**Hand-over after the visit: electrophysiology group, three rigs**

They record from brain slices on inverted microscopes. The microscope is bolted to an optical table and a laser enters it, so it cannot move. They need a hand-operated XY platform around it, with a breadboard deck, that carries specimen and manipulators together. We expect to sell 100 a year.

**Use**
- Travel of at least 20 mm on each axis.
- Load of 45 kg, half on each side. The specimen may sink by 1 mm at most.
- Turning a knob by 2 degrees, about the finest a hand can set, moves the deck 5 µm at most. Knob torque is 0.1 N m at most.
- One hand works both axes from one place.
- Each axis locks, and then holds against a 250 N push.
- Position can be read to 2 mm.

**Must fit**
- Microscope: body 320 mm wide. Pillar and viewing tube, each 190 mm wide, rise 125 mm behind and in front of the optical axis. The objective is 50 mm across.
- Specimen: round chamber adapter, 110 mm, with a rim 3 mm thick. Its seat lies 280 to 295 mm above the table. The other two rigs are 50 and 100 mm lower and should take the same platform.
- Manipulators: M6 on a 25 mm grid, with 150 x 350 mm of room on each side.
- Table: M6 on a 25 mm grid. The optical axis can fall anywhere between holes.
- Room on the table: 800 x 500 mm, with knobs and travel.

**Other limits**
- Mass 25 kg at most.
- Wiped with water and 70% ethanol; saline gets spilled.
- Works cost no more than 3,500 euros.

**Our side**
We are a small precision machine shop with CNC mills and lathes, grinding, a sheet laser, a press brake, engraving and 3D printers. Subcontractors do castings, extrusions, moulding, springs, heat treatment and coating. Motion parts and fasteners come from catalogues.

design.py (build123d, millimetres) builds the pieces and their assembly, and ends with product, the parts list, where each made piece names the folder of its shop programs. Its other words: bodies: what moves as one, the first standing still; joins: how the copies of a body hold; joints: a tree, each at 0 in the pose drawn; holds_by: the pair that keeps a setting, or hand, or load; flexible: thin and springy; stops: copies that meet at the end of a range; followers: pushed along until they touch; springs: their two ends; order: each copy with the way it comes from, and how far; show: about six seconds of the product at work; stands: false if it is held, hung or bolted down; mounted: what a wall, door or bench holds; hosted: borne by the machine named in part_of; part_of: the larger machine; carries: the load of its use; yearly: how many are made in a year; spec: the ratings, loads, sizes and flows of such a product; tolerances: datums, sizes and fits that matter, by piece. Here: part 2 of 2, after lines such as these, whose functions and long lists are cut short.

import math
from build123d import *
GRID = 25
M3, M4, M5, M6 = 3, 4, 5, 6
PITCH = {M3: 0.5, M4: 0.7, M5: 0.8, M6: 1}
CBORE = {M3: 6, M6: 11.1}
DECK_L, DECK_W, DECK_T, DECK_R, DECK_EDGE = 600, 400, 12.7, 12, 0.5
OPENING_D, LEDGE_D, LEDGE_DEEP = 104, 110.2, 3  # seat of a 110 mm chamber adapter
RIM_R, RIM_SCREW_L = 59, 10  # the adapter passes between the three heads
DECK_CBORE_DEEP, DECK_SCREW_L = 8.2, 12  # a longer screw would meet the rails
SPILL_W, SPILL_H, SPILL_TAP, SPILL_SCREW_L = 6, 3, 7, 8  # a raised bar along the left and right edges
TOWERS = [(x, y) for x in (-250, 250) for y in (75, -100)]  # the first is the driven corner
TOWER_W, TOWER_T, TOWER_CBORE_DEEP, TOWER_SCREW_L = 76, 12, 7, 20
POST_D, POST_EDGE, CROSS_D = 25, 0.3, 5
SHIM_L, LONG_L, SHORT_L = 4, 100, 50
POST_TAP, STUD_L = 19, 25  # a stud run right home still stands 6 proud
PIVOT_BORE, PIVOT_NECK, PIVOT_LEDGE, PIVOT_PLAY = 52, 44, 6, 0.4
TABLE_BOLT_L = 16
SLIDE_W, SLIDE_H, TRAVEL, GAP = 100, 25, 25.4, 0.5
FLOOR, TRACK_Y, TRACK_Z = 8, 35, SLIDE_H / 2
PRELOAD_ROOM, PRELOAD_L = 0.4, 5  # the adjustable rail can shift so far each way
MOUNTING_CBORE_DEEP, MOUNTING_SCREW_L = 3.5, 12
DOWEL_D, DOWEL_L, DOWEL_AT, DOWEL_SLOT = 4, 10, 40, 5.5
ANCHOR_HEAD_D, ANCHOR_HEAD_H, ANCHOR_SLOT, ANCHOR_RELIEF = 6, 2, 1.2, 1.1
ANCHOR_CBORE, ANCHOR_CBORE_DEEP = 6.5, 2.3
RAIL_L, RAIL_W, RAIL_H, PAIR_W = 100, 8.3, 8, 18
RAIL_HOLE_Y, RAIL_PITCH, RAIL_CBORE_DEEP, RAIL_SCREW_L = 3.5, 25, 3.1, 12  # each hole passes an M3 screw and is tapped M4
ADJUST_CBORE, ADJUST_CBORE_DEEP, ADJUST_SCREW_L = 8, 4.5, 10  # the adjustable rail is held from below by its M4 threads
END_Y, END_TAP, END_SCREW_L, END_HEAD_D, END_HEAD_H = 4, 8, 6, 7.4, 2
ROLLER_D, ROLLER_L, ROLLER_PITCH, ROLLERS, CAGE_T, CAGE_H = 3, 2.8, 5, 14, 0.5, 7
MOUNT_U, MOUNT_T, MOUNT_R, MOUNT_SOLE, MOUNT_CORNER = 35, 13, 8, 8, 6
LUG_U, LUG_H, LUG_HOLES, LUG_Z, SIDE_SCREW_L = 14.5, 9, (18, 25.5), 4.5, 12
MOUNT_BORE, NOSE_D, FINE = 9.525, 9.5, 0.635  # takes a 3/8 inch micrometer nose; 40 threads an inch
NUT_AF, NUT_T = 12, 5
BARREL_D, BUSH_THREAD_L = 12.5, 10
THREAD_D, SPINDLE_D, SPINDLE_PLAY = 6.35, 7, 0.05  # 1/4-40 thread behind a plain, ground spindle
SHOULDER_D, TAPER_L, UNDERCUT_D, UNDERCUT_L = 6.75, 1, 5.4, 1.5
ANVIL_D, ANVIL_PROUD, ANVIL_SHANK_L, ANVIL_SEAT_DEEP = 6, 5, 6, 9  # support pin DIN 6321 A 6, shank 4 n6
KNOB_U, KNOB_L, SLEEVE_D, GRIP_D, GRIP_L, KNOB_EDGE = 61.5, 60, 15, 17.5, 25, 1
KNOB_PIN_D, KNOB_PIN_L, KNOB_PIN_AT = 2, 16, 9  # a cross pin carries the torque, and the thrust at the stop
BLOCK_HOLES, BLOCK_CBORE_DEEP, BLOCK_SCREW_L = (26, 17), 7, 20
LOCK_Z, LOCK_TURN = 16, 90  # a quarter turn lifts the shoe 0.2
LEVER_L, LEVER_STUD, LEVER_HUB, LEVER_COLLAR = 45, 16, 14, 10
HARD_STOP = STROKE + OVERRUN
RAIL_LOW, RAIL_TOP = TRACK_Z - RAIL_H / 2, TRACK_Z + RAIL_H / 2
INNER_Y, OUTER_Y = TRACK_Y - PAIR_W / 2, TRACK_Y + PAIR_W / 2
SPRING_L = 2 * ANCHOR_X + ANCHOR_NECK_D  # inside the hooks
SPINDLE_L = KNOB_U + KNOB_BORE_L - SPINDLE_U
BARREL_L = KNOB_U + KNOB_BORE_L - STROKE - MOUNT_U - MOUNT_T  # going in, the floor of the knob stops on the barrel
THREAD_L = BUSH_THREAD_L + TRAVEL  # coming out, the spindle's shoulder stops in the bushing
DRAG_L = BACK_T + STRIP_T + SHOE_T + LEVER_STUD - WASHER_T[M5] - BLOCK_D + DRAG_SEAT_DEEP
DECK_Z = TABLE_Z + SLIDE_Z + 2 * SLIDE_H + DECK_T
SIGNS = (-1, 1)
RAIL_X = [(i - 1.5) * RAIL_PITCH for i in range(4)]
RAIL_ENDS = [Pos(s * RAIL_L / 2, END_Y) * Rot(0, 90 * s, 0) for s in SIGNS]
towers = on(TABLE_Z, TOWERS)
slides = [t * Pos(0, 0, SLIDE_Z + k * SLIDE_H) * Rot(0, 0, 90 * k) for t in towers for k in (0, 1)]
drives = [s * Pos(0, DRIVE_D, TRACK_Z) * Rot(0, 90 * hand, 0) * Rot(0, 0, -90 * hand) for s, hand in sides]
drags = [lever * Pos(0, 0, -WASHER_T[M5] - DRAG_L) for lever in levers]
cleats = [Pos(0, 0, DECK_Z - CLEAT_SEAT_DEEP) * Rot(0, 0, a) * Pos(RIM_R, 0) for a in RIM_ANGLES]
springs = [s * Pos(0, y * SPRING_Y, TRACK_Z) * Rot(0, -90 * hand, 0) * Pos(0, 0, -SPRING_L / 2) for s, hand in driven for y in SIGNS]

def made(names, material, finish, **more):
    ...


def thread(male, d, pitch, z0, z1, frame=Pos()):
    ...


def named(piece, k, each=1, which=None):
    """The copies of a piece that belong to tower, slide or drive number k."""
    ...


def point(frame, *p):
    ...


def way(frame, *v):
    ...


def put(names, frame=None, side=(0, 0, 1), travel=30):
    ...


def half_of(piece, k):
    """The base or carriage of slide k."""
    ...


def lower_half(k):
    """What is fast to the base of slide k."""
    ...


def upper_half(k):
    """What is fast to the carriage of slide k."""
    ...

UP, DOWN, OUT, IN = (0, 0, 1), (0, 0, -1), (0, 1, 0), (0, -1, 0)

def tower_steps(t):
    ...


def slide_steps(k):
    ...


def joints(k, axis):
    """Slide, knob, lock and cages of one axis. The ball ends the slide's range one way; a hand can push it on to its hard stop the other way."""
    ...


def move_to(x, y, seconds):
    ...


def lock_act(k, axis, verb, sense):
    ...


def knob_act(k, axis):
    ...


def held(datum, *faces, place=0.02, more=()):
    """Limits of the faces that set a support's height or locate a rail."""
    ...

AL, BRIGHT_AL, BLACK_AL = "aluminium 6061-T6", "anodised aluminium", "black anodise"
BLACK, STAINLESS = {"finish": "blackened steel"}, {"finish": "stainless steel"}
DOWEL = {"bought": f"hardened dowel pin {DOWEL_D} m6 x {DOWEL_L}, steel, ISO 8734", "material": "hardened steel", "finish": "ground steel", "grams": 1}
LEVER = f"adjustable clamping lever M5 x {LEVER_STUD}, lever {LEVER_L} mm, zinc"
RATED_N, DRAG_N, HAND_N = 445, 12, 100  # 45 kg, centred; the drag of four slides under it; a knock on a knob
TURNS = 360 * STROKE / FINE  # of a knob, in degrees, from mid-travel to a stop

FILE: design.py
AXES = list(enumerate("xy"))
CARRIER = ["frame", "saddles", "deck"]  # what carries each axis, and what it moves
CAGES = [[i for i in range(16) if i // 2 % 2 == k] for k, _ in AXES]

product = {
    "name": "Manual XY microscope platform with breadboard deck",
    "yearly": 100,
    "pieces": {
        **made(["Deck"], AL, BRIGHT_AL),  # temper T651: stress-relieved plate, sold ground flat on both faces
        **made(["Adapter cleat"], "stainless spring steel 301", "stainless steel"),
        **made(["Pivot plate"], AL, "hard anodised aluminium"),
        **made(["Tower foot", "Long post", "Short post", "X drive mount", "Y drive mount", "Stop block", "Spill bar"], AL, BRIGHT_AL),
        **made(["Tower top", "Height spacer", "Slide base", "Slide carriage", "Follower base", "Follower carriage", "Knob"], AL, BLACK_AL),
        **made(["Spring anchor"], "stainless steel 303", "stainless steel", threads=thread(True, M4, PITCH[M4], -ANCHOR_RELIEF, ANCHOR_CBORE_DEEP - FLOOR)),
        **made(["Ball tip"], "stainless steel 440C", "ground steel"),
        **made(["Return spring", "Lever spring"], "stainless steel 304", "stainless steel"),
        **made(["Bushing"], "brass C360", "blackened brass", threads=thread(False, THREAD_D, FINE, BARREL_L - BUSH_THREAD_L, BARREL_L)
               + thread(True, NOSE_D, FINE, -MOUNT_T - NUT_T, 1 - MOUNT_T)),
        **made(["Bushing nut"], "brass C360", "brass", threads=thread(False, NOSE_D, FINE, 0, NUT_T)),
        **made(["Drive screw"], "stainless steel 17-4PH", "stainless steel", threads=thread(True, THREAD_D, FINE, SPINDLE_L - THREAD_L + UNDERCUT_L, SPINDLE_L)),
        **made(["Lock plate"], "stainless steel 303", "stainless steel"),
        **made(["X lock strip", "Y lock strip"], "spring steel", "blackened steel"),
        **made(["Lock shoe"], "brass C360", "brass"),
        "Rail": {"bought": f"crossed roller rail, size 3 x {RAIL_L}, hardened stainless, from a matched set of four", "material": "hardened stainless steel 440C", "finish": "ground steel", "grams": 45,
                 "threads": [*(t for x in RAIL_X for t in thread(False, M4, PITCH[M4], -RAIL_H / 2, RAIL_H / 2 - RAIL_CBORE_DEEP, Pos(x, RAIL_HOLE_Y))),
                             *(t for end in RAIL_ENDS for t in thread(False, M3, PITCH[M3], 0, -END_TAP, end))]},
        "Roller cage": {"bought": f"crossed roller cage, {ROLLERS} rollers of {ROLLER_D} mm at {ROLLER_PITCH} mm, stainless", "material": "hardened stainless steel 440C", **STAINLESS, "grams": 4},
        "Rail end screw": {"bought": f"end screw M3 x {END_SCREW_L} for size 3 crossed roller rails", "material": "steel", **BLACK, "grams": 1,
                           "threads": thread(True, M3, PITCH[M3], 0, -END_SCREW_L)},
        "Table bolt": {"bought": f"ISO4762 M6x{TABLE_BOLT_L}", **BLACK, "hosted": True},  # run in from above; tightened with a bit ratchet from between the posts
        "Table washer": {"bought": "ISO7089 M6"},
        "Deck screw": {"bought": f"ISO4762 M6x{DECK_SCREW_L}", **BLACK},  # the room above each head is filled with neutral-cure silicone
        "Tower screw": {"bought": f"ISO4762 M6x{TOWER_SCREW_L}"},
        "Post stud": {"bought": f"ISO4026 M6x{STUD_L}"},  # run in by hand; the next post is tightened on it with a tommy bar
        "Slide screw": {"bought": f"ISO7380 M6x{MOUNTING_SCREW_L}"},
        "Rail screw": {"bought": f"ISO4762 M3x{RAIL_SCREW_L}", **STAINLESS},
        "Outer rail screw": {"bought": f"ISO4762 M4x{ADJUST_SCREW_L}", **STAINLESS},
        "Preload screw": {"bought": f"ISO4026 M4x{PRELOAD_L}", **BLACK},  # set once, at the works, with thread lock, as is the bushing's nut
        "Knob pin": {"bought": f"slotted spring pin ISO 8752 {KNOB_PIN_D} x {KNOB_PIN_L}, heavy duty, 2.82 kN", "material": "spring steel", **BLACK, "grams": 0.2, "flexible": True},
        "Mount screw": {"bought": f"ISO4762 M3x{SIDE_SCREW_L}", **BLACK},  # class 12.9 at 1.7 N m, as are the block's screws
        "Lock plate screw": {"bought": f"ISO4762 M3x{SIDE_SCREW_L}", **BLACK},
        "Block screw": {"bought": f"ISO4762 M3x{BLOCK_SCREW_L}", **BLACK},
        "Lever washer": {"bought": "ISO7089 M5", "finish": "yellow zinc steel"},
        "Adapter screw": {"bought": f"ISO7380 M4x{RIM_SCREW_L}", **BLACK},
        "Spill bar screw": {"bought": f"ISO4762 M3x{SPILL_SCREW_L}", **STAINLESS},
        "Anvil": {**DOWEL, "bought": f"support pin DIN 6321 A {ANVIL_D} x {ANVIL_PROUD}, hardened, face ground", "grams": 2},
        "Stop pin": DOWEL, "Dowel": DOWEL,
        "Lever stud": {"bought": LEVER, "material": "mild steel", "finish": "yellow zinc steel", "grams": 8, "threads": thread(True, M5, PITCH[M5], 0, -LEVER_STUD)},
        "Clamp lever": {"bought": LEVER, "material": "zinc die casting", "finish": "black powder coat", "grams": 28},  # it can be lifted and reset on its stud
    },
    "bodies": {
        "frame": ["Tower foot-1"],
        # The four saddles are separate and the deck drags three of them; a shoe floats 0.2 in its block when its lock is open
        "saddles": [name for k in range(0, 8, 2) for name in upper_half(k) + lower_half(k + 1)],
        "deck": ["Deck-1", *named("Deck screw", 0, 16), *named("Adapter screw", 0, 3), *named("Spill bar", 0, 2), *named("Spill bar screw", 0, 8), *[name for k in range(1, 8, 2) for name in upper_half(k)]],
        **{f"{a} knob": [f"{piece}-{k + 1}" for piece in ("Drive screw", "Ball tip", "Knob", "Knob pin")] for k, a in AXES},
        **{f"{a} lever": named("Lever stud", k) + named("Clamp lever", k) + named("Lever washer", k) for k, a in AXES},
        **{f"cage {i + 1}": named("Roller cage", i) for i in range(16)},
        **{f"pivot {i + 1}": named("Pivot plate", i) for i in range(4)},
        **{f"cleat {i + 1}": named("Adapter cleat", i) for i in range(3)},
    },
    "joins": [
        *[[f"Stop pin-{i + 1}", *half_of("base", i), "press"] for i in range(8)],
        *[[f"Dowel-{i + 1}", *half_of("carriage", i // 2 * 2), "press"] for i in range(8)],
        *[[f"{a}-{k}", f"{b}-{k}", "press"] for k in (1, 2)
          for a, b in (("Anvil", "Stop block"), ("Ball tip", "Drive screw"), ("Knob pin", "Knob"), ("Knob pin", "Drive screw"))],
    ],
    "joints": [
        *joints(0, "x"), *joints(1, "y"),
        # A tower can also shift 16 along its pivot's slot while the bolt is loose
        *[{"name": f"pivot {i + 1}", "type": "hinge", "on": "frame", "moves": f"pivot {i + 1}", "at": point(t, 0, 0, PIVOT_LEDGE), "axis": UP,
           "holds_by": named("Table washer", i) + named("Pivot plate", i)} for i, t in enumerate(towers)],
        *[{"name": f"cleat {i + 1}", "type": "hinge", "on": "deck", "moves": f"cleat {i + 1}", "at": point(c, 0, 0, 0), "axis": UP,
           "holds_by": named("Adapter screw", i) + named("Adapter cleat", i)} for i, c in enumerate(cleats)],
    ],
    "stops": [{"joint": a + joint, "at": at, "between": named(first, k) + named(second, k)} for k, a in AXES for joint, at, first, second in (
        ("", -HARD_STOP, "Slide carriage", "Stop pin"), (" knob", -TURNS, "Knob", "Bushing"), (" knob", TURNS, "Drive screw", "Bushing"))],
    "followers": [{"joint": a, "between": [f"Anvil-{k + 1}", f"Ball tip-{k + 1}"], "toward": 1} for k, a in AXES],
    "springs": [
        *[{"copy": f"Return spring-{i + 1}", "from": [CARRIER[i // 2], point(s, 0, 0, 0)], "to": [CARRIER[i // 2 + 1], point(s, 0, 0, SPRING_L)]} for i, s in enumerate(springs)],
        *[{"copy": f"Lever spring-{k + 1}", "from": [CARRIER[k + 1], point(drags[k], 0, 0, 0)], "to": [f"{a} lever", point(drags[k], 0, 0, DRAG_L)]} for k, a in AXES],
    ],
    "order": [
        *[step for t in range(4) for step in tower_steps(t) + slide_steps(2 * t) + slide_steps(2 * t + 1)],
        # Each support is gauged on a surface plate, and its height spacers changed for the grade that matches the four within 0.03
        # Table bolts and strips are fitted loosely, and tightened when the deck has run both strokes
        put(["Deck-1"]), put(named("Deck screw", 0, 16)), put(named("Adapter cleat", 0, 3)), put(named("Adapter screw", 0, 3)),
        put(named("Spill bar", 0, 2)), put(named("Spill bar screw", 0, 8)),  # bedded in silicone
    ],
    "show": [
        {"move": {"x lock": LOCK_TURN, "y lock": LOCK_TURN}, "seconds": 0.7},
        move_to(1, 0, 1), move_to(1, 1, 1), move_to(-1, -1, 1.8), move_to(0, 0, 1),
        {"move": {"x lock": 0, "y lock": 0}, "seconds": 0.7},
    ],
    "carries": [{"on": ["Deck-1"], "newtons": RATED_N}],
    "tolerances": {
        "Long post": held([POST_D / 3, 0, 0], [POST_D / 3, 0, LONG_L]),
        "Short post": held([POST_D / 3, 0, 0], [POST_D / 3, 0, SHORT_L]),
        "Height spacer": held([POST_D / 3, 0, 0], [POST_D / 3, 0, SHIM_L]),
        **{plate: held([GRID + CBORE[M6] / 2, 0, 0], [GRID + CBORE[M6] / 2, 0, TOWER_T]) for plate in ("Tower foot", "Tower top")},
        **{f"{kind} base": held([0, GRID, 0], *[[0, s * DOWEL_AT, RAIL_LOW] for s in SIGNS], [0, OUTER_Y, TRACK_Z]) for kind in ("Slide", "Follower")},
        **{f"{kind} carriage": held([0, GRID / 2, SLIDE_H], *[[0, s * (INNER_Y + RAIL_HOLE_Y), RAIL_TOP] for s in SIGNS], *[[GRID / 2, s * INNER_Y, TRACK_Z] for s in SIGNS])
           for kind in ("Slide", "Follower")},
        "Deck": held([*TOWERS[0], -DECK_T], [*TOWERS[0], 0], place=0.13, more=[{"at": [LEDGE_D / 2, 0, -LEDGE_DEEP / 2], "size": [0, 0.1]}]),
        "together": [["Knob", "Drive screw"]],
    },
    "spec": {
        "size": [None, DECK_W, None], "grams": 18000,
        "mates": [["Deck-1", "M6"], ["Deck-1", f"holes {GRID}"]], "wetted": [], "meets": ["water", "ethanol"], "range_c": [10, 40],
        "loads": [{"on": "Deck-1", "newtons": RATED_N, "way": DOWN}, *[{"joint": f"{a} {what}", "newton_metres": 1} for _, a in AXES for what in ("lock", "knob")],
                  {"on": "Knob-2", "newtons": HAND_N, "way": way(slides[1], *OUT), "at": point(drives[1], 0, 0, KNOB_U + KNOB_L - GRIP_L / 2)}],
        "work": [{"drive": f"{a} knob", "by": "finger", "out": a, "travel": TRAVEL, "newtons": DRAG_N} for _, a in AXES],
        "acts": [
            # Its three screws are eased and the cleats turned aside; they are then turned over its rim and nipped
            {"act": "seat the chamber adapter", "mate": "chamber adapter 110", "at": [0, 0, DECK_Z], "hold": "Deck-1", "by": ["its weight"],
             "curve": [[0, 0.5], [LEDGE_DEEP, 0.5]], "source": "worked"},
            *[lock_act(k, a, "release", 1) for k, a in AXES], *[knob_act(k, a) for k, a in AXES], *[lock_act(k, a, "set", -1) for k, a in AXES],
        ],
    },
    "part_of": "optical table",  # which carries the feet, and has the threads for the four table bolts
    "stands": False,
    "mounted": named("Tower foot", 0, 4) + named("Table bolt", 0, 4),
}
